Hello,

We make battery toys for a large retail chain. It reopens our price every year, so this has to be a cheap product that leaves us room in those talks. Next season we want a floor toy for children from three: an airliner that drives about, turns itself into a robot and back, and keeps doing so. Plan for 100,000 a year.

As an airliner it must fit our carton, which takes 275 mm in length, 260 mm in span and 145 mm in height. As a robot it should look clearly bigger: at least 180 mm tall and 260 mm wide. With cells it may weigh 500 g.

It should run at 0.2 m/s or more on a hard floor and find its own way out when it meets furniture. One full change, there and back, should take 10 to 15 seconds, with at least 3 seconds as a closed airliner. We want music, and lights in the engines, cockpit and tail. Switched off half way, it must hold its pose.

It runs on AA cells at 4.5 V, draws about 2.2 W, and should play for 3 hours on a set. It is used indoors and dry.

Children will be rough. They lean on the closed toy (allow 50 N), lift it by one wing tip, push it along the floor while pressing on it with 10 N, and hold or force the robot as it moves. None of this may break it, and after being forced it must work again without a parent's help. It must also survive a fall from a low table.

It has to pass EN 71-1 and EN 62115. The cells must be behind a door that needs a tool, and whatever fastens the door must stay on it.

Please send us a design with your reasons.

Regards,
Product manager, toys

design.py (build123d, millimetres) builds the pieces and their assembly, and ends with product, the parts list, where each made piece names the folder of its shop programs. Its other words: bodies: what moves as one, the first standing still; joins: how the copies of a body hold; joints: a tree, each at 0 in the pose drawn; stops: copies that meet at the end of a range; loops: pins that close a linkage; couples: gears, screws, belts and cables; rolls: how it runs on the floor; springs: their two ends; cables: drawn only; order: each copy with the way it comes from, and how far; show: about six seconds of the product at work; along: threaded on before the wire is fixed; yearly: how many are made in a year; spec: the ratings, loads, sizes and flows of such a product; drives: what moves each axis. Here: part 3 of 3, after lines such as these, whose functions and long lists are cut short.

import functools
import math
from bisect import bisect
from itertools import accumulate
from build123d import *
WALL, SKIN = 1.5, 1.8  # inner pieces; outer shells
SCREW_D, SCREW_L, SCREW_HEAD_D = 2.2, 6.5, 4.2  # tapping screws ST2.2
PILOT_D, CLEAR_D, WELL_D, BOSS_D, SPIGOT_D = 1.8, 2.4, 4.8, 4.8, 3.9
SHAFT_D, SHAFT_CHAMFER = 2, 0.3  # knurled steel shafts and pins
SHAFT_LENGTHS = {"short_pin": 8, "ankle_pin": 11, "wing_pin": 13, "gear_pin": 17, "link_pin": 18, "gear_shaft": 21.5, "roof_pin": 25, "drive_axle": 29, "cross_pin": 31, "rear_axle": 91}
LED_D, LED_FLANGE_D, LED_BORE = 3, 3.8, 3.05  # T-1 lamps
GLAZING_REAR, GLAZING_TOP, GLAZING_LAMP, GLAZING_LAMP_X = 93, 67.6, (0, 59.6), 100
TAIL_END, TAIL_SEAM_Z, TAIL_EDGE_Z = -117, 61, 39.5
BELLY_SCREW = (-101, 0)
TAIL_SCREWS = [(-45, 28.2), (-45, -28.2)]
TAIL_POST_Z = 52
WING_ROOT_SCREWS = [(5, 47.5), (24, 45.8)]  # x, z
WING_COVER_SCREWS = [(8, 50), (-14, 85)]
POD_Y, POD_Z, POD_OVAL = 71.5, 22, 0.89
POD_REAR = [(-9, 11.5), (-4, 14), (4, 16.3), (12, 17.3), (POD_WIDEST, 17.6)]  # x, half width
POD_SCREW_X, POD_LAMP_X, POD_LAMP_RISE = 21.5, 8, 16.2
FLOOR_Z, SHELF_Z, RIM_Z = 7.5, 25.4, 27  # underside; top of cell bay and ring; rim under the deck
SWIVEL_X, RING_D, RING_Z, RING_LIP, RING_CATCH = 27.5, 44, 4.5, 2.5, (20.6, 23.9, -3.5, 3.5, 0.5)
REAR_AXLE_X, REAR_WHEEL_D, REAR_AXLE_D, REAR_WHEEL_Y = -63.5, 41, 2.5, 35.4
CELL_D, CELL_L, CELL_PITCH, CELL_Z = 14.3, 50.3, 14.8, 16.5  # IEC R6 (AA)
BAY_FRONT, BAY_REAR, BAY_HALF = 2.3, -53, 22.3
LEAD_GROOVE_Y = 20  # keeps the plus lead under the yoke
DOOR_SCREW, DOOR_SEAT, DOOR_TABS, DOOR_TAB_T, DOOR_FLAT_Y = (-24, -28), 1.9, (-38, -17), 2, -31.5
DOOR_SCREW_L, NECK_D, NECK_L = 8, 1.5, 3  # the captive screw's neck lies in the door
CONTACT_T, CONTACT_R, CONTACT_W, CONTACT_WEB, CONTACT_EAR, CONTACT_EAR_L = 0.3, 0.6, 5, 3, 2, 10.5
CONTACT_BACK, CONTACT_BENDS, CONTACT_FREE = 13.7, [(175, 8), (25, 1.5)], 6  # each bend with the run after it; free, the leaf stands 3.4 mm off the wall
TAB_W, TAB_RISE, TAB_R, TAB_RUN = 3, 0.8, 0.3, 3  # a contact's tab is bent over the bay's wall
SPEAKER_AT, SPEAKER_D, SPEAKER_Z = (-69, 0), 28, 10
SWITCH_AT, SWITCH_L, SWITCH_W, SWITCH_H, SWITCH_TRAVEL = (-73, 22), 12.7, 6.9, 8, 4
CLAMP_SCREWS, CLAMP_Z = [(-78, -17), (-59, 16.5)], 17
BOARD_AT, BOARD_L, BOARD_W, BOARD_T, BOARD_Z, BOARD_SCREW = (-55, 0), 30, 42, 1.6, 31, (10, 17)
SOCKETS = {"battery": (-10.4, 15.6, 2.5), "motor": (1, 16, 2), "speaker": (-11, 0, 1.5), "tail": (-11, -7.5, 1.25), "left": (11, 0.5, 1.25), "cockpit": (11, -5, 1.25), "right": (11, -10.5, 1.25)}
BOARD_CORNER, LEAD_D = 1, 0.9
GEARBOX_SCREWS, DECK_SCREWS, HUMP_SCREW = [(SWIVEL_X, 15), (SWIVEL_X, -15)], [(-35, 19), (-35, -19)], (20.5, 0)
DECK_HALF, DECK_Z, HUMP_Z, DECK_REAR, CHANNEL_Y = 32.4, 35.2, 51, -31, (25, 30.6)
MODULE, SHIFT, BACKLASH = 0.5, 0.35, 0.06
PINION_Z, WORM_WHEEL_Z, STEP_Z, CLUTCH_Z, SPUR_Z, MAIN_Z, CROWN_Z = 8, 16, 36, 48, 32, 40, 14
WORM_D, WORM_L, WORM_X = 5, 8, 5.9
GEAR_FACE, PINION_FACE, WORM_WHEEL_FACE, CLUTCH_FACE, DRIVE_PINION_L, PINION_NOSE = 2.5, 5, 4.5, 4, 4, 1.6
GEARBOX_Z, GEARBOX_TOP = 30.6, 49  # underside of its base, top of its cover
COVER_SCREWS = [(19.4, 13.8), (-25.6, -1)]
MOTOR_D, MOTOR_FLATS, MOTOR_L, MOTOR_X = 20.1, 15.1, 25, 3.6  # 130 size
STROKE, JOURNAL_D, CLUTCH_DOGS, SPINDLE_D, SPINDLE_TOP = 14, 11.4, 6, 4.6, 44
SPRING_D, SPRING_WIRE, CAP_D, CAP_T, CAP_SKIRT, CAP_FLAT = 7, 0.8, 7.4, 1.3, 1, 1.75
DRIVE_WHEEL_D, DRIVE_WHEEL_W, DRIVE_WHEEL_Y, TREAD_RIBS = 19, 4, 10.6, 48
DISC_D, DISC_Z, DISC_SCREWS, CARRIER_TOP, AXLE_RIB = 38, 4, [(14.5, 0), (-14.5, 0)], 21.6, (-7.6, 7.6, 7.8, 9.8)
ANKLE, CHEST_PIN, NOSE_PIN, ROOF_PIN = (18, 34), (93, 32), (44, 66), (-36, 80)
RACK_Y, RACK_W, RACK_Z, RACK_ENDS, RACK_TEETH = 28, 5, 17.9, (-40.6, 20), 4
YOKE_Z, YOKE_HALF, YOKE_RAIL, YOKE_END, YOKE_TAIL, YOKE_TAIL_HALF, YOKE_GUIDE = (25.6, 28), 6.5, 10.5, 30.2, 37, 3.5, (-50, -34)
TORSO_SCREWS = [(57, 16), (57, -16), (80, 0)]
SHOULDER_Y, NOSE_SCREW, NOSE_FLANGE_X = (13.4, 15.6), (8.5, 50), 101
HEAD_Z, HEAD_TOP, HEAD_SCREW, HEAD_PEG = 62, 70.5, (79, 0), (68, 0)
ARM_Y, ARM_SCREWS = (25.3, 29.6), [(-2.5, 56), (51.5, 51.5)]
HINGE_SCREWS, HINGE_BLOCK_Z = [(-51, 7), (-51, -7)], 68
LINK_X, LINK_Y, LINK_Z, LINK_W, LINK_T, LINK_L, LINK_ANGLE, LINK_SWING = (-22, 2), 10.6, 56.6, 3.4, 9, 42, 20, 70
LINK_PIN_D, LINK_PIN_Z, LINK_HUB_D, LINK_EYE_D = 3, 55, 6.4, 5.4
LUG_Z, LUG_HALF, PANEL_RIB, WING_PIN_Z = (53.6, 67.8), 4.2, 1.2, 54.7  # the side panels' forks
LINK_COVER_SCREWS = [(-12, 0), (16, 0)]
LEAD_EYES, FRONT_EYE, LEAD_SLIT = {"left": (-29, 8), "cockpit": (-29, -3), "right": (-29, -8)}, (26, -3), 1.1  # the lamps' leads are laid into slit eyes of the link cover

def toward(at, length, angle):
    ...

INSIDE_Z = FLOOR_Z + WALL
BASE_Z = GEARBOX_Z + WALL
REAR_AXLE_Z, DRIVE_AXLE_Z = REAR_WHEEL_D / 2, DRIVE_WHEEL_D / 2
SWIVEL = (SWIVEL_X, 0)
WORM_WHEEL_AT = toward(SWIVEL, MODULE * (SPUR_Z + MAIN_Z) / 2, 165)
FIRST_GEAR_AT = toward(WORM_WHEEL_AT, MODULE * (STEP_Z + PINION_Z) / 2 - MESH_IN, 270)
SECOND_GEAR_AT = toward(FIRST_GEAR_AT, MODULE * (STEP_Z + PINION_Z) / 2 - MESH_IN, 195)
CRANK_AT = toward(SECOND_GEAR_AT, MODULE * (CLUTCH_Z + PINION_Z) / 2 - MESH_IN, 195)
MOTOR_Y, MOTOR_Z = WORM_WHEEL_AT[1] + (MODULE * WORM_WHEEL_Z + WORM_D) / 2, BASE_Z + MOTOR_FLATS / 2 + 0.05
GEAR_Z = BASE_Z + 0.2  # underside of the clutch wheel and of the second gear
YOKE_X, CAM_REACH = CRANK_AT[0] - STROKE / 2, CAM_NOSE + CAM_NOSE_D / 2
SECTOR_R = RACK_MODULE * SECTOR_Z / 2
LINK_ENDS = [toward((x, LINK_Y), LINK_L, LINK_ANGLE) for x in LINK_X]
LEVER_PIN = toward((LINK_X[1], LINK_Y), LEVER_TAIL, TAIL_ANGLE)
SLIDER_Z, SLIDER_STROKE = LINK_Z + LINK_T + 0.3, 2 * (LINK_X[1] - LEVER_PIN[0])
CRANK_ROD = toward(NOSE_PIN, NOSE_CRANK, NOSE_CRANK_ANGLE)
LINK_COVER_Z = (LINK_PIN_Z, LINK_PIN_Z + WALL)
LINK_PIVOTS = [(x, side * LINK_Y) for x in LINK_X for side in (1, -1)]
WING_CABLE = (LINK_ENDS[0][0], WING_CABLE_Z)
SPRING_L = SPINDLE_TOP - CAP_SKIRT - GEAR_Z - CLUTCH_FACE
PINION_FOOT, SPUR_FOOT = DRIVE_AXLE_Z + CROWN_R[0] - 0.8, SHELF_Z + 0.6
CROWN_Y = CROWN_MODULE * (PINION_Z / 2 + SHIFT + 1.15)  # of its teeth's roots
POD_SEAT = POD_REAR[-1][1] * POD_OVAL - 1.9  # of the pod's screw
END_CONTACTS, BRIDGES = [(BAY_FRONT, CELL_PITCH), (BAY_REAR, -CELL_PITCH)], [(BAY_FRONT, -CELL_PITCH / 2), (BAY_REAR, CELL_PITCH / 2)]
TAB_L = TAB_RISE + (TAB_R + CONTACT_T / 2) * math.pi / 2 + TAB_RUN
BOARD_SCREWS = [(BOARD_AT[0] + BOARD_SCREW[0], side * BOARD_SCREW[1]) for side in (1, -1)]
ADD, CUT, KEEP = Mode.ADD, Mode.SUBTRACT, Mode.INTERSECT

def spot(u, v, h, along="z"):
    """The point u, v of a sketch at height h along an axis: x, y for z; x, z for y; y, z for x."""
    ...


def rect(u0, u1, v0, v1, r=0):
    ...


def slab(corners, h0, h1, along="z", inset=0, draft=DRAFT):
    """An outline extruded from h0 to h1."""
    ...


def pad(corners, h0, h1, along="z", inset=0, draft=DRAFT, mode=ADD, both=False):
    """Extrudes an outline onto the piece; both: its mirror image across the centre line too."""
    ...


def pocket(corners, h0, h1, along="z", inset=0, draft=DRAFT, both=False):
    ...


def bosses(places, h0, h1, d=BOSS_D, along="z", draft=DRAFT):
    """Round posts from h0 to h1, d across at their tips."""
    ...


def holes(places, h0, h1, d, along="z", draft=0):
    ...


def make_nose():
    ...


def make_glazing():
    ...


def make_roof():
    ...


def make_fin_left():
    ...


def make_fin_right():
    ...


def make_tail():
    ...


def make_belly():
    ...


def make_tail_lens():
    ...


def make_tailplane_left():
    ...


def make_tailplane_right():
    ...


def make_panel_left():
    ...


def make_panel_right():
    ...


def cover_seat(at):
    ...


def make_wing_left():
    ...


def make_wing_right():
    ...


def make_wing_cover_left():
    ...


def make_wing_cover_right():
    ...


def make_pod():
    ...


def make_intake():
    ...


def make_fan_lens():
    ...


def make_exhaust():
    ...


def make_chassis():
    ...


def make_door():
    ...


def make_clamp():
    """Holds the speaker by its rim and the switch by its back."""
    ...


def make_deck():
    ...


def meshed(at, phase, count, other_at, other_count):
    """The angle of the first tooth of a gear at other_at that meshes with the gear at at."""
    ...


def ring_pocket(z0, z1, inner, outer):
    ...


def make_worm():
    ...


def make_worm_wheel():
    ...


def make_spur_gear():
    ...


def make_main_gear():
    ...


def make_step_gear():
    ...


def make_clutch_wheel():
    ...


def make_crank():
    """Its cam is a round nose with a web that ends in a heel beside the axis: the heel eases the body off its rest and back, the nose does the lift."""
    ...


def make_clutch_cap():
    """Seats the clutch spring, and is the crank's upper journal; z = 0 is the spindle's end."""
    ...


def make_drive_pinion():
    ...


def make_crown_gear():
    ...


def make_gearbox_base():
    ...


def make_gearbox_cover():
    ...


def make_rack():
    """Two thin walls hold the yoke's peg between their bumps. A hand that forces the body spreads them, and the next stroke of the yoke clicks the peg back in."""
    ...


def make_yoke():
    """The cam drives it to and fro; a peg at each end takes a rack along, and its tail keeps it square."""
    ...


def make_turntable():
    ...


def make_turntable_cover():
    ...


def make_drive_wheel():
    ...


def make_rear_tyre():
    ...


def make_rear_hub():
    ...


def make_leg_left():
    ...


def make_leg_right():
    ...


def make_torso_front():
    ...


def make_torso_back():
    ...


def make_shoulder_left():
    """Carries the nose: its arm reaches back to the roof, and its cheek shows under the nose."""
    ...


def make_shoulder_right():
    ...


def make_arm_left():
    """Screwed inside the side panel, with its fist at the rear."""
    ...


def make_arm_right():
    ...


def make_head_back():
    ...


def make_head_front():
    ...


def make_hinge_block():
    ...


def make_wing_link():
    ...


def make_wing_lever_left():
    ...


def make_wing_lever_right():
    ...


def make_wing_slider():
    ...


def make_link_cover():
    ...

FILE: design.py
# ---------------------------------------------------------------- metal pieces and the board
def shaft(length, d=SHAFT_D):
    with BuildPart() as pin:  # drawn without its knurls
        Cylinder(d / 2, length, align=(Align.CENTER, Align.CENTER, Align.MIN))
        chamfer(pin.edges().filter_by(GeomType.CIRCLE), SHAFT_CHAMFER)
    return pin.part


def make_short_pin():
    return shaft(SHAFT_LENGTHS["short_pin"])


def make_ankle_pin():
    return shaft(SHAFT_LENGTHS["ankle_pin"])


def make_wing_pin():
    return shaft(SHAFT_LENGTHS["wing_pin"])


def make_link_pin():
    return shaft(SHAFT_LENGTHS["link_pin"], LINK_PIN_D)


def make_gear_pin():
    return shaft(SHAFT_LENGTHS["gear_pin"])


def make_gear_shaft():
    return shaft(SHAFT_LENGTHS["gear_shaft"])


def make_roof_pin():
    return shaft(SHAFT_LENGTHS["roof_pin"])


def make_drive_axle():
    return shaft(SHAFT_LENGTHS["drive_axle"])


def make_cross_pin():
    return shaft(SHAFT_LENGTHS["cross_pin"])


def make_rear_axle():
    return shaft(SHAFT_LENGTHS["rear_axle"], REAR_AXLE_D)


def make_clutch_spring():
    with BuildPart() as spring:  # five coils, drawn as their envelope
        Cylinder(SPRING_D / 2, SPRING_L, align=(Align.CENTER, Align.CENTER, Align.MIN))
        holes([(0, 0)], 0, SPRING_L, SPRING_D - 2 * SPRING_WIRE)
    return spring.part


def contact_outline(leaves, length):
    """A flat contact seen from the cells, as across and down from the underside of the bay's roof: tab, ears and leaves."""
    edge, tab = leaves[-1] + CONTACT_W / 2, TAB_W / 2
    side = [(tab, -TAB_L), (tab, 0.05), (edge + CONTACT_EAR - 0.5, 0.05), (edge + CONTACT_EAR, 1), (edge + CONTACT_EAR, CONTACT_EAR_L), (edge, CONTACT_EAR_L), (edge, length)]
    side += [(edge - CONTACT_W, length), (edge - CONTACT_W, CONTACT_WEB)] if leaves[-1] else []
    return side + [(-u, v) for u, v in side[::-1]]


def contact(leaves, fitted=True):
    """Hairpin springs that run down the bay's end wall (z = 0, along x) and turn back up against cells of 49.2 to 50.5 mm. The tab is bent over once it is fitted."""
    t, r = CONTACT_T, CONTACT_R
    with BuildPart() as part:
        with BuildSketch(Plane.XZ):
            with BuildLine():
                tips = []
                for side in (0, t):
                    at, way = (CONTACT_BACK, side), 0
                    Line((-TAB_RISE, side), at)
                    for turn, run in CONTACT_BENDS:
                        arc = JernArc(at, toward((0, 0), 1, way), r + t - side, turn)
                        way += turn
                        at = toward(tuple(arc @ 1), run, way)
                        Line(arc @ 1, at)
                    knee = JernArc((-TAB_RISE, side), (-1, 0), TAB_R + side, 90) @ 1 if fitted else Vector(-TAB_RISE, side)
                    tab = Line(knee, knee - (0, TAB_RUN) if fitted else (-TAB_L, side))
                    tips.append((at, tab @ 1))
                for ends in zip(*tips):
                    Line(*ends)
            make_face()
        extrude(amount=15, both=True)
        pad([(v, u) for u, v in contact_outline(leaves, 20)], -5, 5, draft=0, mode=KEEP)
        pocket(rect(0, 20, leaves[-1] + CONTACT_W / 2, 20), t, 5, draft=0, both=True)  # only the back has ears
    return part.part


def make_end_contact():
    return contact([0])


def make_bridge_contact():
    return contact([-CELL_PITCH / 2, CELL_PITCH / 2])


def make_board():
    with BuildPart() as board:  # drawn bare: its parts, sockets and plugs stand up to 10 mm above it
        pad(rect(-BOARD_L / 2, BOARD_L / 2, -BOARD_W / 2, BOARD_W / 2, BOARD_CORNER), 0, BOARD_T, draft=0)
        holes([(BOARD_SCREW[0], side * BOARD_SCREW[1]) for side in (1, -1)], 0, BOARD_T, CLEAR_D)
    return board.part


# ---------------------------------------------------------------- bought parts
def turned(*profile):
    with BuildPart() as part:
        with BuildSketch(Plane.XZ):
            Polygon(*profile, align=None)
        revolve(axis=Axis.Z)
    return part.part


def make_screw(length):
    r, head = SCREW_D / 2, SCREW_HEAD_D / 2
    with BuildPart() as screw:
        add(turned((0, -length), (0.2, -length), (r, 1.76 - length), (r, 0), (head, 0), (head, 1.06), (1.4, 1.83), (0, 1.83)))
        add([slab(rect(-a, a, -b, b), 1.83, 0.9, draft=0) for a, b in ((1.1, 0.25), (0.25, 1.1))], mode=CUT)
    return screw.part


def make_door_screw():
    with BuildPart() as screw:
        add(make_screw(DOOR_SCREW_L))
        ring_pocket(0, -NECK_L, NECK_D, SCREW_HEAD_D)
    return screw.part


def make_cell():
    r = CELL_D / 2
    return turned((0, 0), (r - 0.4, 0), (r, 0.5), (r, 48.6), (r - 0.4, 49.1), (2.55, 49.1), (2.55, CELL_L), (0, CELL_L))


def make_lamp():
    with BuildPart() as lamp:
        bosses([(0, 0)], 0, 1, LED_FLANGE_D, draft=0)
        bosses([(0, 0)], 1, 5.16, LED_D, draft=0)
        fillet(lamp.edges().group_by(Axis.Z)[-1], 1.45)
        add([slab(rect(x - 0.25, x + 0.25, -0.25, 0.25), -4, 0, draft=0) for x in (-1.25, 1.25)])
    return lamp.part


def make_motor():
    with BuildPart() as motor:  # its terminal block is on +y
        with BuildSketch():
            Circle(MOTOR_D / 2)
            Rectangle(MOTOR_D + 1, MOTOR_FLATS, mode=KEEP)
        extrude(amount=-MOTOR_L)
        fillet(motor.faces().sort_by(Axis.Z)[-1].edges(), 0.9)
        bosses([(0, 0)], 0, 1.7, 6.15, draft=0)
        bosses([(0, 0)], -MOTOR_L, -MOTOR_L - 2.3, 10, draft=0)
        pad(rect(-4.25, 4.25, MOTOR_FLATS / 2, MOTOR_FLATS / 2 + 1.4), -MOTOR_L, 4.8 - MOTOR_L, draft=0)
        pad(rect(-6.5, 6.5, MOTOR_FLATS / 2 + 0.5, MOTOR_FLATS / 2 + 0.8), 1.4 - MOTOR_L, 3.4 - MOTOR_L, draft=0)  # terminals
        holes([(0, 0)], 2, -MOTOR_L - 1, SHAFT_D + 0.04)
    return motor.part


def make_motor_shaft():
    return turned((0, -MOTOR_L - 0.9), (1, -MOTOR_L - 0.9), (1, 9.8), (0.8, 10), (0, 10))


def make_speaker_basket():
    r = SPEAKER_D / 2
    with BuildPart() as basket:
        add(turned((0, -2.6), (11, -2.6), (r - 2.8, -0.6), (r - 2, -0.6), (r - 2, 0), (r, 0), (r, -1.1), (r - 2.3, -1.1), (11.4, -3.1), (6.75, -3.1), (6.75, -5), (0, -5)))
        holes([toward((0, 0), 8.9, 60 * k + 30) for k in range(6)], -2, -4, 2.2)
        pad(rect(-10.6, -7.2, -2.6, 2.6), -3.1, -3.8, draft=0)  # solder pads
    return basket.part


def make_speaker_cone():
    r = SPEAKER_D / 2
    return turned((0, -0.8), (2.5, -1.1), (4.9, -2), (9.2, -0.6), (r - 2.02, -0.6), (r - 2.02, -0.35), (9.2, -0.35), (4.9, -1.75), (2.5, -0.85), (0, -0.55))


def make_switch_body():
    with BuildPart() as body:
        pad(rect(-SWITCH_L / 2, SWITCH_L / 2, -SWITCH_W / 2, SWITCH_W / 2), 0, SWITCH_H, draft=0)
        pocket(rect(-4.1, 4.1, -1.6, 1.6), SWITCH_H, SWITCH_H - 1, draft=0)
        add([slab(rect(x - 0.6, x + 0.6, -0.2, 0.2), -3.2, 0, draft=0) for x in (-4.7, 0, 4.7)])
    return body.part


def make_switch_lever():
    with BuildPart() as lever:
        pad(rect(-SWITCH_TRAVEL, 4 - SWITCH_TRAVEL, -1.5, 1.5), SWITCH_H - 0.95, SWITCH_H + 4, draft=0)
    return lever.part


# ---------------------------------------------------------------- assembly
def placed(u, v, h, along="z", way=1, turn=0):
    """A piece's place: its z axis lies along an axis (way 1 or -1), and it is turned about that."""
    return Location(Plane(spot(u, v, h, along), x_dir=(0, 1, 0) if along == "x" else (1, 0, 0), z_dir=spot(0, 0, way, along))) * Rot(0, 0, turn)


def at_y(hinge, y=0):
    return [hinge[0], y, hinge[1]]


SIDES = (1, -1)  # left, right
SECOND_GEAR_TURN = meshed(CRANK_AT, 180, CLUTCH_Z, SECOND_GEAR_AT, PINION_Z)
FIRST_GEAR_TURN = meshed(SECOND_GEAR_AT, SECOND_GEAR_TURN, STEP_Z, FIRST_GEAR_AT, PINION_Z)
WORM_WHEEL_TURN = meshed(FIRST_GEAR_AT, FIRST_GEAR_TURN, STEP_Z, WORM_WHEEL_AT, PINION_Z)
WORM_TURN = 180 - 360 * (WORM_WHEEL_AT[0] + MODULE * WORM_WHEEL_Z / 2 * math.radians(90 - WORM_WHEEL_TURN) - WORM_X) / (math.pi * MODULE)
MAIN_GEAR_TURN = meshed(WORM_WHEEL_AT, 0, SPUR_Z, SWIVEL, MAIN_Z)
BAY_MIDDLE = (BAY_FRONT + BAY_REAR) / 2

if __name__ == "__main__":
    screw, long_screw = make_screw(SCREW_L), make_screw(9.5)
    short_pin, ankle_pin, cross_pin, gear_pin, gear_shaft = make_short_pin(), make_ankle_pin(), make_cross_pin(), make_gear_pin(), make_gear_shaft()
    wing_pin, link_pin = make_wing_pin(), make_link_pin()
    pod, intake, fan_lens, exhaust, lamp, cell = make_pod(), make_intake(), make_fan_lens(), make_exhaust(), make_lamp(), make_cell()
    rack, step_gear, wing_link, drive_wheel, rear_tyre, rear_hub = make_rack(), make_step_gear(), make_wing_link(), make_drive_wheel(), make_rear_tyre(), make_rear_hub()
    end_contact, bridge_contact = make_end_contact(), make_bridge_contact()
    pods = [Pos(0, side * POD_Y, POD_Z) for side in SIDES]
    motor = placed(MOTOR_Y, MOTOR_Z, MOTOR_X, "x")
    speaker, switch = Pos(*SPEAKER_AT, SPEAKER_Z) * Rot(180, 0, 0), Pos(*SWITCH_AT, CLAMP_Z) * Rot(180, 0, 0)
    contact_at = lambda x, y: Location(Plane((x, y, SHELF_Z - WALL), x_dir=(0, 0, -1), z_dir=(-math.copysign(1, x), 0, 0)))
    assembly = Compound(children=[
        Location() * make_chassis(),  # Chassis-1
        Location() * make_deck(),  # Deck-1
        Location() * make_door(),  # Battery door-1
        Location() * make_tail(),  # Tail shell-1
        Location() * make_belly(),  # Tail underside-1
        Location() * make_fin_left(),  # Fin left-1
        Location() * make_fin_right(),  # Fin right-1
        Location() * make_tailplane_left(),  # Tailplane left-1
        Location() * make_tailplane_right(),  # Tailplane right-1
        placed(0, TAIL_SEAM_Z, TAIL_END, "x", -1) * make_tail_lens(),  # Tail lens-1
        Location() * make_hinge_block(),  # Hinge block-1
        Location() * make_roof(),  # Roof-1
        Location() * make_nose(),  # Nose-1
        Location() * make_glazing(),  # Cockpit glazing-1
        Location() * make_shoulder_left(),  # Shoulder left-1
        Location() * make_shoulder_right(),  # Shoulder right-1
        Location() * make_head_back(),  # Head back-1
        Location() * make_head_front(),  # Head front-1
        Location() * make_torso_front(),  # Torso front-1
        Location() * make_torso_back(),  # Torso back-1
        Location() * make_leg_left(),  # Leg left-1
        Location() * make_leg_right(),  # Leg right-1
        Location() * make_panel_left(),  # Side panel left-1
        Location() * make_panel_right(),  # Side panel right-1
        Location() * make_arm_left(),  # Arm left-1
        Location() * make_arm_right(),  # Arm right-1
        Location() * make_wing_left(),  # Wing left-1
        Location() * make_wing_right(),  # Wing right-1
        Location() * make_wing_cover_left(),  # Wing cover left-1
        Location() * make_wing_cover_right(),  # Wing cover right-1
        *[place * pod for place in pods],  # Engine pod
        *[place * intake for place in pods],  # Intake ring
        *[place * fan_lens for place in pods],  # Fan lens
        *[placed(side * POD_Y, POD_Z, POD_REAR[0][0], "x", -1) * exhaust for side in SIDES],  # Exhaust cone
        *[placed(LINK_X[0], side * LINK_Y, LINK_Z, turn=side * LINK_ANGLE) * wing_link for side in SIDES],  # Wing link
        placed(LINK_X[1], LINK_Y, LINK_Z, turn=LINK_ANGLE) * make_wing_lever_left(),  # Wing lever left-1
        placed(LINK_X[1], -LINK_Y, LINK_Z, turn=-LINK_ANGLE) * make_wing_lever_right(),  # Wing lever right-1
        Location() * make_wing_slider(),  # Wing slider-1
        Location() * make_link_cover(),  # Link cover-1
        Location() * make_yoke(),  # Yoke-1
        *[Pos(0, side * RACK_Y, 0) * rack for side in SIDES],  # Rack
        Location() * make_gearbox_base(),  # Gearbox base-1
        Location() * make_gearbox_cover(),  # Gearbox cover-1
        motor * make_motor(),  # Motor-1
        motor * make_motor_shaft(),  # Motor shaft-1
        placed(MOTOR_Y, MOTOR_Z, WORM_X, "x", turn=WORM_TURN) * make_worm(),  # Worm-1
        placed(*WORM_WHEEL_AT, MOTOR_Z - WORM_WHEEL_FACE / 2, turn=WORM_WHEEL_TURN) * make_worm_wheel(),  # Worm wheel-1
        placed(*WORM_WHEEL_AT, SPUR_FOOT) * make_spur_gear(),  # Spur gear-1
        placed(*SWIVEL, SPUR_FOOT, turn=MAIN_GEAR_TURN) * make_main_gear(),  # Main gear-1
        placed(*FIRST_GEAR_AT, GEAR_Z + PINION_FACE, turn=FIRST_GEAR_TURN) * step_gear,  # Step gear-1
        placed(*SECOND_GEAR_AT, GEAR_Z, turn=SECOND_GEAR_TURN) * step_gear,  # Step gear-2
        placed(*CRANK_AT, GEAR_Z, turn=180) * make_clutch_wheel(),  # Clutch wheel-1
        placed(*CRANK_AT, GEAR_Z, turn=180) * make_crank(),  # Crank-1
        placed(*CRANK_AT, GEAR_Z + CLUTCH_FACE) * make_clutch_spring(),  # Clutch spring-1
        placed(*CRANK_AT, SPINDLE_TOP, turn=180) * make_clutch_cap(),  # Clutch cap-1
        *[placed(*at, GEARBOX_Z) * gear_pin for at in (FIRST_GEAR_AT, SECOND_GEAR_AT)],  # Gear pin
        placed(*WORM_WHEEL_AT, SPUR_FOOT) * gear_shaft,  # Gear shaft-1
        placed(*SWIVEL, PINION_FOOT - PINION_NOSE) * gear_shaft,  # Gear shaft-2
        placed(*SWIVEL, PINION_FOOT) * make_drive_pinion(),  # Drive pinion-1
        placed(*SWIVEL, 0) * make_turntable(),  # Turntable-1
        placed(*SWIVEL, 0) * make_turntable_cover(),  # Turntable cover-1
        placed(SWIVEL_X, DRIVE_AXLE_Z, -SHAFT_LENGTHS["drive_axle"] / 2, "y") * make_drive_axle(),  # Drive axle-1
        placed(SWIVEL_X, DRIVE_AXLE_Z, CROWN_Y, "y", -1) * make_crown_gear(),  # Crown gear-1
        *[placed(SWIVEL_X, DRIVE_AXLE_Z, side * DRIVE_WHEEL_Y, "y", side) * drive_wheel for side in SIDES],  # Drive wheel
        placed(REAR_AXLE_X, REAR_AXLE_Z, -SHAFT_LENGTHS["rear_axle"] / 2, "y") * make_rear_axle(),  # Rear axle-1
        *[placed(REAR_AXLE_X, REAR_AXLE_Z, side * REAR_WHEEL_Y, "y", side) * rear_tyre for side in SIDES],  # Rear tyre
        *[placed(REAR_AXLE_X, REAR_AXLE_Z, side * REAR_WHEEL_Y, "y", side) * rear_hub for side in SIDES],  # Rear hub
        *[placed(*ANKLE, side * (DECK_HALF - 0.2), "y", -side) * ankle_pin for side in SIDES],  # Ankle pin
        *[placed(*hinge, -SHAFT_LENGTHS["cross_pin"] / 2, "y") * cross_pin for hinge in (CHEST_PIN, CRANK_ROD)],  # Cross pin
        placed(*ROOF_PIN, -SHAFT_LENGTHS["roof_pin"] / 2, "y") * make_roof_pin(),  # Roof pin-1
        *[placed(*NOSE_PIN, side * 11.1, "y", side) * short_pin for side in SIDES],  # Short pin
        *[placed(x, side * y, WING_PIN_Z) * wing_pin for side in SIDES for x, y in LINK_ENDS],  # Wing pin
        *[placed(*at, LINK_PIN_Z) * link_pin for at in LINK_PIVOTS],  # Link pin
        *[placed(k * CELL_PITCH, CELL_Z, BAY_MIDDLE - way * CELL_L / 2, "x", way) * cell for k, way in ((1, 1), (0, -1), (-1, 1))],  # Cell
        *[contact_at(x, y) * end_contact for x, y in END_CONTACTS],  # End contact
        *[contact_at(x, y) * bridge_contact for x, y in BRIDGES],  # Bridge contact
        Pos(*BOARD_AT, BOARD_Z) * make_board(),  # Sound board-1
        speaker * make_speaker_basket(),  # Speaker basket-1
        speaker * make_speaker_cone(),  # Speaker cone-1
        switch * make_switch_body(),  # Switch body-1
        switch * make_switch_lever(),  # Switch lever-1
        Location() * make_clamp(),  # Speaker clamp-1
        *[placed(POD_LAMP_X, side * POD_Y, POD_Z + POD_LAMP_RISE, way=-1) * lamp for side in SIDES],  # Engine lamp
        placed(*GLAZING_LAMP, GLAZING_LAMP_X, "x") * lamp,  # Cockpit lamp-1
        placed(0, TAIL_SEAM_Z, TAIL_END + 4, "x", -1) * lamp,  # Tail lamp-1
        *[placed(SWIVEL_X + x, y, DISC_Z + 2.2, way=-1) * screw for x, y in DISC_SCREWS],  # Turntable screw
        *[placed(*at, GEARBOX_Z, way=-1) * screw for at in COVER_SCREWS],  # Gearbox screw
        *[placed(*at, BASE_Z) * screw for at in GEARBOX_SCREWS],  # Gearbox screw
        placed(*CRANK_AT, SPINDLE_TOP + CAP_T) * screw,  # Clutch screw-1
        *[placed(*at, BASE_Z + WALL) * screw for at in DECK_SCREWS],  # Deck screw
        placed(*HUMP_SCREW, HUMP_Z - 0.6) * screw,  # Deck screw-3
        placed(*DOOR_SCREW, FLOOR_Z + DOOR_SEAT, way=-1) * make_door_screw(),  # Door screw-1
        *[placed(*at, CLAMP_Z + WALL) * screw for at in CLAMP_SCREWS],  # Clamp screw
        *[placed(*at, BOARD_Z + BOARD_T) * screw for at in BOARD_SCREWS],  # Board screw
        *[placed(*at, TAIL_POST_Z - WALL, way=-1) * screw for at in TAIL_SCREWS],  # Tail screw
        placed(*BELLY_SCREW, TAIL_SEAM_Z - WALL, way=-1) * screw,  # Tail screw-3
        *[placed(*at, HINGE_BLOCK_Z, way=-1) * screw for at in HINGE_SCREWS],  # Hinge screw
        *[placed(*at, LINK_COVER_Z[0], way=-1) * screw for at in LINK_COVER_SCREWS],  # Link cover screw
        placed(*HEAD_SCREW, HEAD_TOP - WALL, way=-1) * screw,  # Head screw-1
        *[placed(side * NOSE_SCREW[0], NOSE_SCREW[1], NOSE_FLANGE_X - 2, "x", -1) * screw for side in SIDES],  # Nose screw
        *[placed(*at, CHEST_PIN[1] + 3) * screw for at in TORSO_SCREWS],  # Torso screw
        *[placed(*at, side * 32.4, "y", -side) * long_screw for side in SIDES for at in WING_ROOT_SCREWS],  # Wing screw
        *[placed(*at, side * ARM_Y[0], "y", -side) * screw for side in SIDES for at in ARM_SCREWS],  # Arm screw
        *[placed(POD_SCREW_X, side * POD_Y, POD_Z + POD_SEAT, way=-1) * screw for side in SIDES],  # Pod screw

        *[placed(x, side * y, cover_seat((x, y)) - 1.5, way=-1) * screw for side in SIDES for x, y in WING_COVER_SCREWS],  # Wing cover screw
    ])

WHITE, BLUE, BLACK, SMOKE, NATURAL = "white plastic", "#1436b8 plastic", "black plastic", "#755a46 plastic", "#eeeadc plastic"
ACETAL, WIRE = "acetal (POM)", "cold-heading steel C10C"
MADE = [
    ("ABS", WHITE, "Chassis, Deck, Battery door, Tail shell, Tail underside, Fin left, Fin right, Tailplane left, Tailplane right, Hinge block, Roof, Nose, Side panel left, Side panel right, Wing left, Wing right, Wing cover left, Wing cover right, Engine pod, Intake ring, Gearbox base, Gearbox cover, Speaker clamp"),
    ("ABS", BLUE, "Shoulder left, Shoulder right, Head back, Head front, Torso front, Torso back, Leg left, Leg right, Arm left, Arm right"),
    ("ABS", BLACK, "Turntable cover, Rear tyre, Link cover"),
    ("ABS", "#96989a plastic", "Rear hub"),
    ("ABS", "#c01818 plastic", "Drive wheel"),
    ("SAN", SMOKE, "Tail lens, Fan lens, Exhaust cone"),
    ("SAN", "#2a2428 plastic", "Cockpit glazing"),
    (ACETAL, BLACK, "Turntable, Yoke, Rack, Wing link, Wing lever left, Wing lever right, Wing slider"),
    (ACETAL, NATURAL, "Worm wheel, Spur gear, Main gear, Step gear, Clutch wheel, Crank, Clutch cap, Drive pinion, Crown gear"),
    ("PA6", NATURAL, "Worm"),
    (WIRE, "zinc steel", "Short pin, Ankle pin, Wing pin, Link pin, Gear pin, Gear shaft, Roof pin, Drive axle, Cross pin, Rear axle"),
    ("spring steel", "steel", "Clutch spring"),
    ("phosphor bronze", "nickel", "End contact, Bridge contact"),
    ("FR4", "green", "Sound board"),
]
pieces = {name: {"folder": name.lower().replace(" ", "_"), "material": material, "finish": finish} for material, finish, names in MADE for name in names.split(", ")}
for name in ("End contact", "Bridge contact"):
    pieces[name] |= {"flexible": True, "set": True}
MOTOR = "small brushed DC motor 130, 4.5 V, 13000 rpm, knurled shaft, suppressed by 100 nF across its brushes and 1 nF from each to the can"
SPEAKER, SWITCH = "small loudspeaker 28 x 5, 8 ohm, 0.5 W", "slide switch SPDT, 12.7 x 6.9, 4 mm travel, lever 4"
pieces |= {
    "Motor": {"bought": MOTOR, "material": "steel", "finish": "zinc steel", "grams": 16.3},
    "Motor shaft": {"bought": MOTOR, "material": "steel", "finish": "steel", "grams": 0.9},
    "Speaker basket": {"bought": SPEAKER, "material": "zinc steel", "finish": "zinc steel", "grams": 5.3},
    "Speaker cone": {"bought": SPEAKER, "material": "polyester film", "finish": "black", "grams": 0.16, "flexible": True},
    "Switch body": {"bought": SWITCH, "material": "zinc steel", "finish": "zinc steel", "grams": 1.54},
    "Switch lever": {"bought": SWITCH, "material": "pom", "finish": BLACK, "grams": 0.3},
    "Engine lamp": {"bought": "LED 3", "finish": "red"},
    "Tail lamp": {"bought": "LED 3", "finish": "red"},
    "Cockpit lamp": {"bought": "LED 3", "finish": "blue"},
    "Cell": {"bought": "CELL AA", "grams": 23},  # alkaline
    "Wing screw": {"bought": "TAPPING 2.2x9.5"},
    "Door screw": {"bought": "captive tapping screw ST2.2 x 8, neck 1.5 x 3", "material": "steel", "finish": "zinc steel", "grams": 0.3,
                   "threads": [{"male": True, "d": SCREW_D, "pitch": -0.8, "from": [0, 0, -NECK_L], "to": [0, 0, -DOOR_SCREW_L]}]},
    **{f"{name} screw": {"bought": "TAPPING 2.2x6.5"} for name in "Turntable, Gearbox, Clutch, Deck, Clamp, Board, Tail, Hinge, Link cover, Head, Nose, Torso, Arm, Pod, Wing cover".split(", ")},
}


def copies(name, *numbers):
    return [f"{name}-{n}" for n in numbers]


def put(names, way=None, travel=30, **more):
    return {"put": names if isinstance(names, list) else names.split(", "), **({"from": way, "travel": travel} if way else {}), **more}


def group(name, *steps):
    return {"group": name, "steps": list(steps)}


def hinge(name, on, at, axis, moves=None, **more):
    return {"name": name, "type": "hinge", "on": on, "moves": moves or name, "at": list(at), "axis": axis, **more}


def slide(name, on, at, stroke, **more):
    return {"name": name, "type": "slide", "on": on, "moves": name, "at": list(at), "axis": FORE, "range": [0, stroke], **more}


def mesh(follows, drive, ratio, follower, driver, **more):
    return {"follows": follows, "drive": drive, "ratio": ratio, "between": [follower, driver], **more}


FORE, AFT, LEFT, RIGHT, UP, DOWN = [1, 0, 0], [-1, 0, 0], [0, 1, 0], [0, -1, 0], [0, 0, 1], [0, 0, -1]
LIFT = math.degrees(STROKE / SECTOR_R)
WINGS = [("left", 1, 1), ("right", -1, 2)]  # name, side, number of its copies

bodies = {
    "chassis": ["Chassis-1"],
    "rotor": ["Motor shaft-1", "Worm-1"],
    "worm wheel": ["Gear shaft-1", "Worm wheel-1", "Spur gear-1"],
    "main shaft": ["Gear shaft-2", "Main gear-1", "Drive pinion-1"],
    "turntable": ["Turntable-1", "Turntable cover-1", *copies("Turntable screw", 1, 2)],
    "drive wheels": ["Drive axle-1", "Crown gear-1", *copies("Drive wheel", 1, 2)],
    "rear wheels": ["Rear axle-1", *copies("Rear hub", 1, 2), *copies("Rear tyre", 1, 2)],
    "first gear": ["Step gear-1"],
    "second gear": ["Step gear-2"],
    "crank": ["Crank-1", "Clutch wheel-1", "Clutch spring-1", "Clutch cap-1", "Clutch screw-1"],  # over 0.28 N m the wheel ratchets on the crank
    "racks": ["Yoke-1", *copies("Rack", 1, 2)],  # over about 70 N the racks slide on the yoke's pegs
    "body": ["Torso front-1", "Torso back-1", "Leg left-1", "Leg right-1", *copies("Torso screw", 1, 2, 3)],
    "nose": ["Nose-1", "Cockpit glazing-1", "Cockpit lamp-1", "Shoulder left-1", "Shoulder right-1", *copies("Nose screw", 1, 2), *copies("Cross pin", 1, 2)],
    "roof": ["Roof-1", "Head back-1", "Head front-1", "Head screw-1", "Link cover-1", *copies("Link cover screw", 1, 2), *copies("Short pin", 1, 2), *copies("Link pin", 1, 2, 3, 4)],
    "slider": ["Wing slider-1"],
    "switch": ["Switch lever-1"],
}
joins = [[*pair.split(" + "), kind] for kind, pairs in {
    "press": "Worm-1 + Motor shaft-1, Worm wheel-1 + Gear shaft-1, Spur gear-1 + Gear shaft-1, Main gear-1 + Gear shaft-2, Drive pinion-1 + Gear shaft-2, Crown gear-1 + Drive axle-1, Gear pin-1 + Gearbox base-1, Gear pin-2 + Gearbox base-1, "
             "Roof pin-1 + Hinge block-1, Link pin-1 + Roof-1, Link pin-2 + Roof-1, Link pin-3 + Roof-1, Link pin-4 + Roof-1",
    "glue": "Fin left-1 + Fin right-1, Fin left-1 + Tail shell-1, Fin right-1 + Tail shell-1, Cockpit glazing-1 + Nose-1, Head front-1 + Head back-1, Tail lens-1 + Tail shell-1, Tail lamp-1 + Tail lens-1, Cockpit lamp-1 + Cockpit glazing-1",
    "snap": "Rack-1 + Yoke-1, Rack-2 + Yoke-1",
    "stake": "End contact-1 + Chassis-1, End contact-2 + Chassis-1, Bridge contact-1 + Chassis-1, Bridge contact-2 + Chassis-1",
}.items() for pair in pairs.split(", ")]
joints = [
    hinge("crank", "chassis", (*CRANK_AT, GEAR_Z), DOWN),
    hinge("second gear", "chassis", (*SECOND_GEAR_AT, GEAR_Z), DOWN),
    hinge("first gear", "chassis", (*FIRST_GEAR_AT, MOTOR_Z), DOWN),
    hinge("worm wheel", "chassis", (*WORM_WHEEL_AT, MOTOR_Z), DOWN),
    hinge("rotor", "chassis", (MOTOR_X, MOTOR_Y, MOTOR_Z), AFT),
    hinge("main shaft", "chassis", (*SWIVEL, SHELF_Z), DOWN),
    hinge("turntable", "chassis", (*SWIVEL, CARRIER_TOP), DOWN),
    hinge("drive wheels", "turntable", (*SWIVEL, DRIVE_AXLE_Z), LEFT),
    hinge("rear wheels", "chassis", (REAR_AXLE_X, 0, REAR_AXLE_Z), LEFT),
    slide("racks", "chassis", (YOKE_X, 0, RACK_Z), STROKE),
    hinge("lift", "chassis", at_y(ANKLE), RIGHT, "body", range=[0, LIFT]),
    hinge("nose", "body", at_y(CHEST_PIN), LEFT, range=[0, 109.6]),
    hinge("roof", "chassis", at_y(ROOF_PIN), RIGHT, range=[0, 83.6]),
    slide("slider", "roof", (LINK_X[1], 0, SLIDER_Z), SLIDER_STROKE),
    slide("switch", "chassis", (*SWITCH_AT, FLOOR_Z), SWITCH_TRAVEL),
]
loops = [
    {"between": ["racks", "crank"], "type": "slot", "along": LEFT, "at": [YOKE_X, CRANK_AT[1], YOKE_Z[1] - 1], "axis": UP},
    {"between": ["nose", "roof"], "at": at_y(NOSE_PIN), "axis": LEFT},
    {"between": ["slider", "nose"], "type": "slot", "along": UP, "at": at_y(CRANK_ROD), "axis": LEFT},
]
wing_steps = []
for name, side, n in WINGS:
    wing, panel, lever, link, pod = f"Wing {name}-1", f"Side panel {name}-1", f"Wing lever {name}-1", f"Wing link-{n}", f"Engine pod-{n}"
    intake, fan, exhaust, lamp = (f"{piece}-{n}" for piece in ("Intake ring", "Fan lens", "Exhaust cone", "Engine lamp"))
    pins, arm = copies("Wing pin", 2 * n - 1, 2 * n), f"Arm {name}-1"
    screws, cover_screws, arm_screws = (copies(f"{piece} screw", 2 * n - 1, 2 * n) for piece in ("Wing", "Wing cover", "Arm"))
    bodies |= {f"{name} lever": [lever], f"{name} link": [link], f"{name} wing": [panel, wing, f"Wing cover {name}-1", pod, intake, fan, exhaust, lamp, f"Pod screw-{n}", arm, *pins, *screws, *cover_screws, *arm_screws]}
    joins += [[intake, pod, "glue"], [fan, intake, "glue"], [exhaust, pod, "glue"], [lamp, pod, "glue"], *([pin, panel, "press"] for pin in pins), [f"Tailplane {name}-1", "Tail shell-1", "glue"], [f"Leg {name}-1", "Torso front-1", "glue"]]
    joins += [[f"Drive wheel-{n}", "Drive axle-1", "press"], [f"Rear hub-{n}", "Rear axle-1", "press"], [f"Rear hub-{n}", f"Rear tyre-{n}", "glue"], [f"Ankle pin-{n}", "Deck-1", "press"], [f"Short pin-{n}", "Roof-1", "press"]]
    joins += [[pin, f"Shoulder {name}-1", "press"] for pin in copies("Cross pin", 1, 2)]
    (rear, front), axis = ([x, side * y, LINK_Z] for x, y in LINK_ENDS), [0, 0, side]
    joints += [
        hinge(f"{name} lever", "roof", (LINK_X[1], side * LINK_Y, LINK_Z), axis, range=[0, LINK_SWING]),
        hinge(f"{name} link", "roof", (LINK_X[0], side * LINK_Y, LINK_Z), axis, range=[0, LINK_SWING]),
        hinge(f"{name} wing", f"{name} lever", front, [0, 0, -side], range=[0, LINK_SWING]),
    ]
    loops += [
        {"between": ["slider", f"{name} lever"], "type": "slot", "along": LEFT, "at": [LEVER_PIN[0], side * LEVER_PIN[1], SLIDER_Z + 1], "axis": UP},
        {"between": [f"{name} link", f"{name} wing"], "at": rear, "axis": UP},
    ]
    wing_steps += [
        group(f"{name} intake", put(intake), put(fan, AFT, 15)),
        group(f"{name} engine", put(pod), put(exhaust, FORE, 60), put(f"@{name} intake", FORE, 15), put(lamp, UP, 15)),
        group(f"{name} wing", put(wing), put(f"Wing cover {name}-1", DOWN), put(cover_screws, DOWN), put(f"@{name} engine", DOWN), put(f"Pod screw-{n}", DOWN, 45)),
        group(f"{name} side", put(panel), put(f"@{name} wing", [0, side, 0]), put(screws, [0, -side, 0]), put(arm, [0, -side, 0]), put(arm_screws, [0, -side, 0]), put([link, lever], [0, -side, 0]), put(pins, UP, 16)),
    ]

order = [
    put("Chassis-1"),
    put(copies("End contact", 1, 2) + copies("Bridge contact", 1, 2), DOWN),
    group("carrier", put("Gear shaft-2"), put("Drive pinion-1", DOWN, 12), put("Turntable-1", UP)),
    put("@carrier", DOWN, 35),
    put("Main gear-1", UP),
    group("drive axle", put("Drive axle-1"), put("Crown gear-1", LEFT), put("Drive wheel-1", LEFT), put("Drive wheel-2", RIGHT)),
    put("@drive axle", DOWN), put("Turntable cover-1", DOWN), put(copies("Turntable screw", 1, 2), DOWN),
    put("Speaker basket-1, Speaker cone-1", UP, 60), put("Switch body-1, Switch lever-1", UP, 60), put("Speaker clamp-1", UP, 60), put(copies("Clamp screw", 1, 2), UP, 60),
    put("Rear axle-1", LEFT, 95),
    *[step for name, side, n in WINGS for step in (group(f"{name} wheel", put(f"Rear tyre-{n}"), put(f"Rear hub-{n}", [0, side, 0])), put(f"@{name} wheel", [0, side, 0]))],
    group("rack frame", put("Yoke-1"), put(copies("Rack", 1, 2), path=[[6, 0, 0], [0, 0, -15]])),
    put("@rack frame", UP, 50),
    group("worm shaft", put("Gear shaft-1"), put("Spur gear-1", DOWN, 12)),
    group("motor", put("Motor-1, Motor shaft-1"), put("Worm-1", FORE, 15)),
    group("gearbox", put("Gearbox base-1"), put(copies("Gear pin", 1, 2), UP), put("Crank-1", DOWN), put("Clutch wheel-1", UP), put("Clutch spring-1", UP), put("Clutch cap-1", UP), put("Clutch screw-1", UP),
          put("Step gear-2", UP), put("@worm shaft", DOWN), put("Worm wheel-1", UP), put("Step gear-1", UP), put("@motor", UP), put("Gearbox cover-1", UP), put(copies("Gearbox screw", 1, 2), DOWN)),
    put("@gearbox", UP, 40), put(copies("Gearbox screw", 3, 4), UP, 40),
    put("Sound board-1", UP, 40), put(copies("Board screw", 1, 2), UP, 40),
    put("Deck-1", UP, 40), put(copies("Deck screw", 1, 2, 3), UP, 40),
    group("body", put("Torso front-1"), put("Leg left-1, Leg right-1", UP), put("Torso back-1", UP), put(copies("Torso screw", 1, 2, 3), UP)),
    put("@body", UP, 40), put("Ankle pin-1", LEFT, 15), put("Ankle pin-2", RIGHT, 15),
    group("fin", put("Fin left-1"), put("Fin right-1", RIGHT, 15)),
    group("tail light", put("Tail lens-1"), put("Tail lamp-1", FORE, 15)),
    group("tail", put("Tail shell-1"), put("@fin", UP), put("Tailplane left-1", LEFT), put("Tailplane right-1", RIGHT), put("@tail light", DOWN), put("Tail underside-1", DOWN), put("Tail screw-3", DOWN)),
    group("cockpit", put("Cockpit glazing-1"), put("Cockpit lamp-1", AFT, 15)),
    group("shoulders", put("Shoulder left-1"), put("Cross pin-2", RIGHT, 10), put("Shoulder right-1", RIGHT, 10)),
    group("nose", put("Nose-1"), put("@cockpit", AFT, 45), put("@shoulders", AFT, 45), put(copies("Nose screw", 1, 2), AFT, 75)),
    *wing_steps,
    group("top", put("Roof-1"), put(copies("Link pin", 1, 2, 3, 4), DOWN), put("Hinge block-1", DOWN), put("Roof pin-1", LEFT, 45), put("Head back-1", DOWN), put("Head screw-1", DOWN), put("Head front-1", DOWN),
          put("@nose", DOWN, 60), put("Short pin-1", LEFT), put("Short pin-2", RIGHT), put("Wing slider-1", DOWN), put("@left side", DOWN, 45), put("@right side", DOWN, 45),
          put("Link cover-1", DOWN, 40), put(copies("Link cover screw", 1, 2), DOWN, 40), put("@tail", AFT, 60), put(copies("Hinge screw", 1, 2), DOWN, 40)),
    put("@top", UP, 70), put(copies("Tail screw", 1, 2), DOWN, 55), put("Cross pin-1", LEFT, 45),
    put("Cell-1, Cell-2, Cell-3", DOWN),
    put("Battery door-1", path=[[0, -3, -0.4], [0, 0, -20]], turn={"at": [0, BAY_HALF + 1.2, INSIDE_Z], "axis": FORE, "angle": 8}), put("Door screw-1", DOWN, lead=0.8, at=[*DOOR_SCREW, FLOOR_Z]),
]


def lead(colour, *stops):
    """A 28 AWG lead through stops of body, x, y, z."""
    points = [Vector(*stop[1:]) for stop in stops]
    runs = [(b - a).normalized() for a, b in zip(points, points[1:])]
    ways = [(a + b).normalized() for a, b in zip(runs[:1] + runs, runs + runs[-1:])]
    return {"d": LEAD_D, "finish": f"{colour} plastic", "through": [[stop[0], [round(v, 2) for v in p], [round(v, 3) for v in w]] for stop, p, w in zip(stops, points, ways)]}


def on(body, *points, side=1):
    return [(body, x, side * y, z) for x, y, z in points]


def plug(socket, pole):
    """From a socket's pad straight up out of its plug; pole is 1 for plus and -1 for minus."""
    x, y, pitch = SOCKETS[socket]
    return on("chassis", *((BOARD_AT[0] + x, BOARD_AT[1] + y + pole * pitch / 2, BOARD_Z + BOARD_T + rise) for rise in (0, 10)))


def eye(name):
    """Down from the roof's hinge, through an eye in the link cover, and forward."""
    x, y = LEAD_EYES[name]
    return on("roof", (x - 1, 1.2 * y, 71), (x, y, LINK_COVER_Z[1] + 2), (x, y, LINK_COVER_Z[0]), (x + 4, y, HUMP_Z + 1.4))


def service_loop(y, z):
    """Slack that lies in the tail, so that a lead can be plugged while the top is held 70 mm over the chassis."""
    return on("chassis", (-51, 0.6 * y, z - 1), (-66, 0.7 * y, z), (-77, 0.8 * y, z + 1), (-81.5, 0.9 * y, z + 7), (-80, y, 69), (-71, y, 73), (-57, y, 65), (-47, y, 70), (-41, y, 76))


def twin(socket, colour, way, end):
    """Two leads side by side from a socket; end gives each pole's last stops."""
    beside = lambda pole: [(body, x + 0.25 * pole, y + 0.38 * pole, z + 0.2 * pole) for body, x, y, z in way]
    return [lead(shade, *plug(socket, pole), *beside(pole), *end(pole)) for pole, shade in ((1, colour), (-1, "black"))]


# One rail: 4.5 V from three AA cells, 0.5 A running and 1.1 A at the most, through the slide switch and the board's polarity guard and 0.75 A resettable fuse, which is for shorts.
# The switch is the only stop. The motor (socket "motor") draws 0.4 A, and 0.9 A at stall, through a MOSFET and a shunt: 1.5 s at over 0.7 A latch it off until the toy is switched off.
# The sound and flash chip pulses the speaker, 0.25 W, through a MOSFET and 10 ohms, and feeds the four lamps, 10 mA each.
TAB_Z, TERMINAL_Z, GROOVE_Z = SHELF_Z - WALL + TAB_RISE + TAB_R + CONTACT_T, CLAMP_Z + 2.8, SHELF_Z - 0.6
cables = [
    lead("red", *on("chassis", (BAY_FRONT + TAB_RUN, CELL_PITCH, TAB_Z), (7, 17, 25.6), (6.6, LEAD_GROOVE_Y - 0.3, 25), (4.4, LEAD_GROOVE_Y, GROOVE_Z), (1, LEAD_GROOVE_Y, GROOVE_Z), (-24, LEAD_GROOVE_Y, GROOVE_Z), (-27, LEAD_GROOVE_Y, GROOVE_Z),
                   (-29.8, 19.8, 25.9), (-31.8, 16.6, 26.4), (-35, 12.5, 27.3), (-58, 12, 27.5), (-70.5, 19, 27.5), (*SWITCH_AT, 23.5), (*SWITCH_AT, TERMINAL_Z))),
    lead("red", *plug("battery", 1), *on("chassis", (-66.5, 20.3, 46.5), (SWITCH_AT[0] + 4.7, 23.5, 40), (SWITCH_AT[0] + 4.7, 23.5, 28), (SWITCH_AT[0] + 4.7, SWITCH_AT[1], TERMINAL_Z))),  # on when slid forward
    lead("black", *plug("battery", -1), *on("chassis", (-70.5, 13, 46.5), (-75, 10, 39), (-74, 6, 30.5), (-67, -5, 27.8), (-60, -12.5, 27.5), (BAY_REAR - TAB_RUN, -CELL_PITCH, TAB_Z))),
    *twin("speaker", "white", on("chassis", (-71.5, 0, 47), (-77, 0, 38)), lambda pole: on("chassis", (-77, pole, 20), (-77.5, 1.5 * pole, SPEAKER_Z + 3.8))),
    *twin("motor", "red", on("chassis", (-49, 14, 47), (-38, 10, 48), (-30, 9.5, 48.1)), lambda pole: on("chassis", (-24.5, MOTOR_Y + 3.6 * pole, 48.2), (-19.6, MOTOR_Y + 5.6 * pole, 48.1))),
    *twin("tail", "yellow", on("chassis", (-62, -5, 49), (-48, -2, 52), (-38, 0, 57), (-42, 0, 63), (-60, 0, 64), (-76, -3, 68), (-90, -6, 67), (-100, -6, 65)),
          lambda pole: on("chassis", (-105.5, pole - 2.5, 62.7), (TAIL_END + 7.6, 1.25 * pole, TAIL_SEAM_Z))),
    *twin("cockpit", "blue", service_loop(-15.5, 53) + on("chassis", (-36, -16.5, 78.6)) + eye("cockpit")
          + on("roof", (-14, -4.5, 52.6), (12, -7.2, 52.6), (21, -6.6, 52.6), (*FRONT_EYE, LINK_COVER_Z[0]), (FRONT_EYE[0] + 0.4, FRONT_EYE[1], LINK_COVER_Z[1] + 1.5), (31, -4.5, 61.5), (40, -8.5, 62.3))
          + on("nose", (52, -11.3, 56), (70, -11, 47.5), (86, -5, 48.5), (92, -1, 55)), lambda pole: on("nose", (GLAZING_LAMP_X - 3.6, 1.25 * pole, GLAZING_LAMP[1]))),
]
for name, side, n in WINGS:
    x, z = WING_CABLE
    way = service_loop(18.5 * side, 50) + on("chassis", (-36, 18.5, 78), side=side) + eye(name) + on("roof", (-21, 8.2, 52.4), side=side)
    way += on(f"{name} wing", (9, 13, 52.8), (x - 1, 19.5, 52.8), (x, 24, 52.8), (x, 27, 52.7), (x, 29.6, 50.6), (x, 31.6, z + 0.6), (x, 36, z), (15, 48, 46.6), (6, 57.5, 46.6), (0.2, 63.5, 46.5), (1, 69, 46), side=side)
    cables += twin(name, "yellow", way, lambda pole: on(f"{name} wing", (POD_LAMP_X + 1.25 * pole, POD_Y, POD_Z + POD_LAMP_RISE + 3.7), side=side))

product = {
    "name": "Transforming airliner robot toy",
    "yearly": 100000,
    "pieces": pieces,
    "bodies": bodies,
    "joins": joins,
    "joints": joints,
    # The cam's dead centres end the stroke; these pairs meet 0.2 mm later, under the body's weight or a hand
    "stops": [{"joint": "roof", "at": 0, "between": ["Link cover-1", "Deck-1"]}, {"joint": "lift", "at": LIFT, "between": ["Leg left-1", "Deck-1"]}],
    "loops": loops,
    "couples": [
        mesh("second gear", "crank", -CLUTCH_Z / PINION_Z, "Step gear-2", "Clutch wheel-1"),
        mesh("first gear", "second gear", -STEP_Z / PINION_Z, "Step gear-1", "Step gear-2"),
        mesh("worm wheel", "first gear", -STEP_Z / PINION_Z, "Worm wheel-1", "Step gear-1"),
        mesh("rotor", "worm wheel", WORM_WHEEL_Z, "Worm-1", "Worm wheel-1"),
        mesh("main shaft", "worm wheel", -SPUR_Z / MAIN_Z, "Main gear-1", "Spur gear-1"),
        mesh("drive wheels", "main shaft", PINION_Z / CROWN_Z, "Crown gear-1", "Drive pinion-1"),  # a differential: the wheels follow the main shaft less the turntable
        mesh("lift", "racks", math.degrees(1 / SECTOR_R), "Leg left-1", "Rack-1"),
    ],
    "rolls": {"along": FORE, "wheels": [["drive wheels", "Drive wheel-1"], ["rear wheels", "Rear tyre-1"]], "driven_by": "drive wheels"},
    "drives": [{"joint": "crank", "by": ["Motor-1", "Motor shaft-1"], "rated": 0.2, "peak": 0.28, "speed": 30}],  # what the clutch passes on; the same motor turns the wheels
    "springs": [{"copy": "Clutch spring-1", "from": ["crank", [*CRANK_AT, GEAR_Z + CLUTCH_FACE]], "to": ["crank", [*CRANK_AT, SPINDLE_TOP - CAP_SKIRT]]}],
    "cables": cables,
    "order": order,
    "show": [
        {"move": {"switch": SWITCH_TRAVEL}, "seconds": 0.3}, {"light": True, "seconds": 0.3}, {"move": {"crank": 150}, "seconds": 2.5, "steady": True},
        {"move": {"crank": 210, "turntable": 360}, "seconds": 1, "steady": True}, {"move": {"crank": 360}, "seconds": 2.5, "steady": True},
    ],
    "spec": {
        "size": [248, 236, 130], "volts": 4.5, "watts": 2.2, "run_hours": 3,
        "grams": 420,  # an estimate: 350 g, and 70 g of cells
        "work": [{"drive": "crank", "by": "motor", "out": "lift", "travel": 85, "newtons": 150, "rated": 280}],  # N mm: the lifted weight with its friction, and the clutch's limit
        "loads": [{"on": "Roof-1", "newtons": 50, "way": DOWN, "at": [20, 0, 86]}],  # a child leans on the closed toy
    },
}
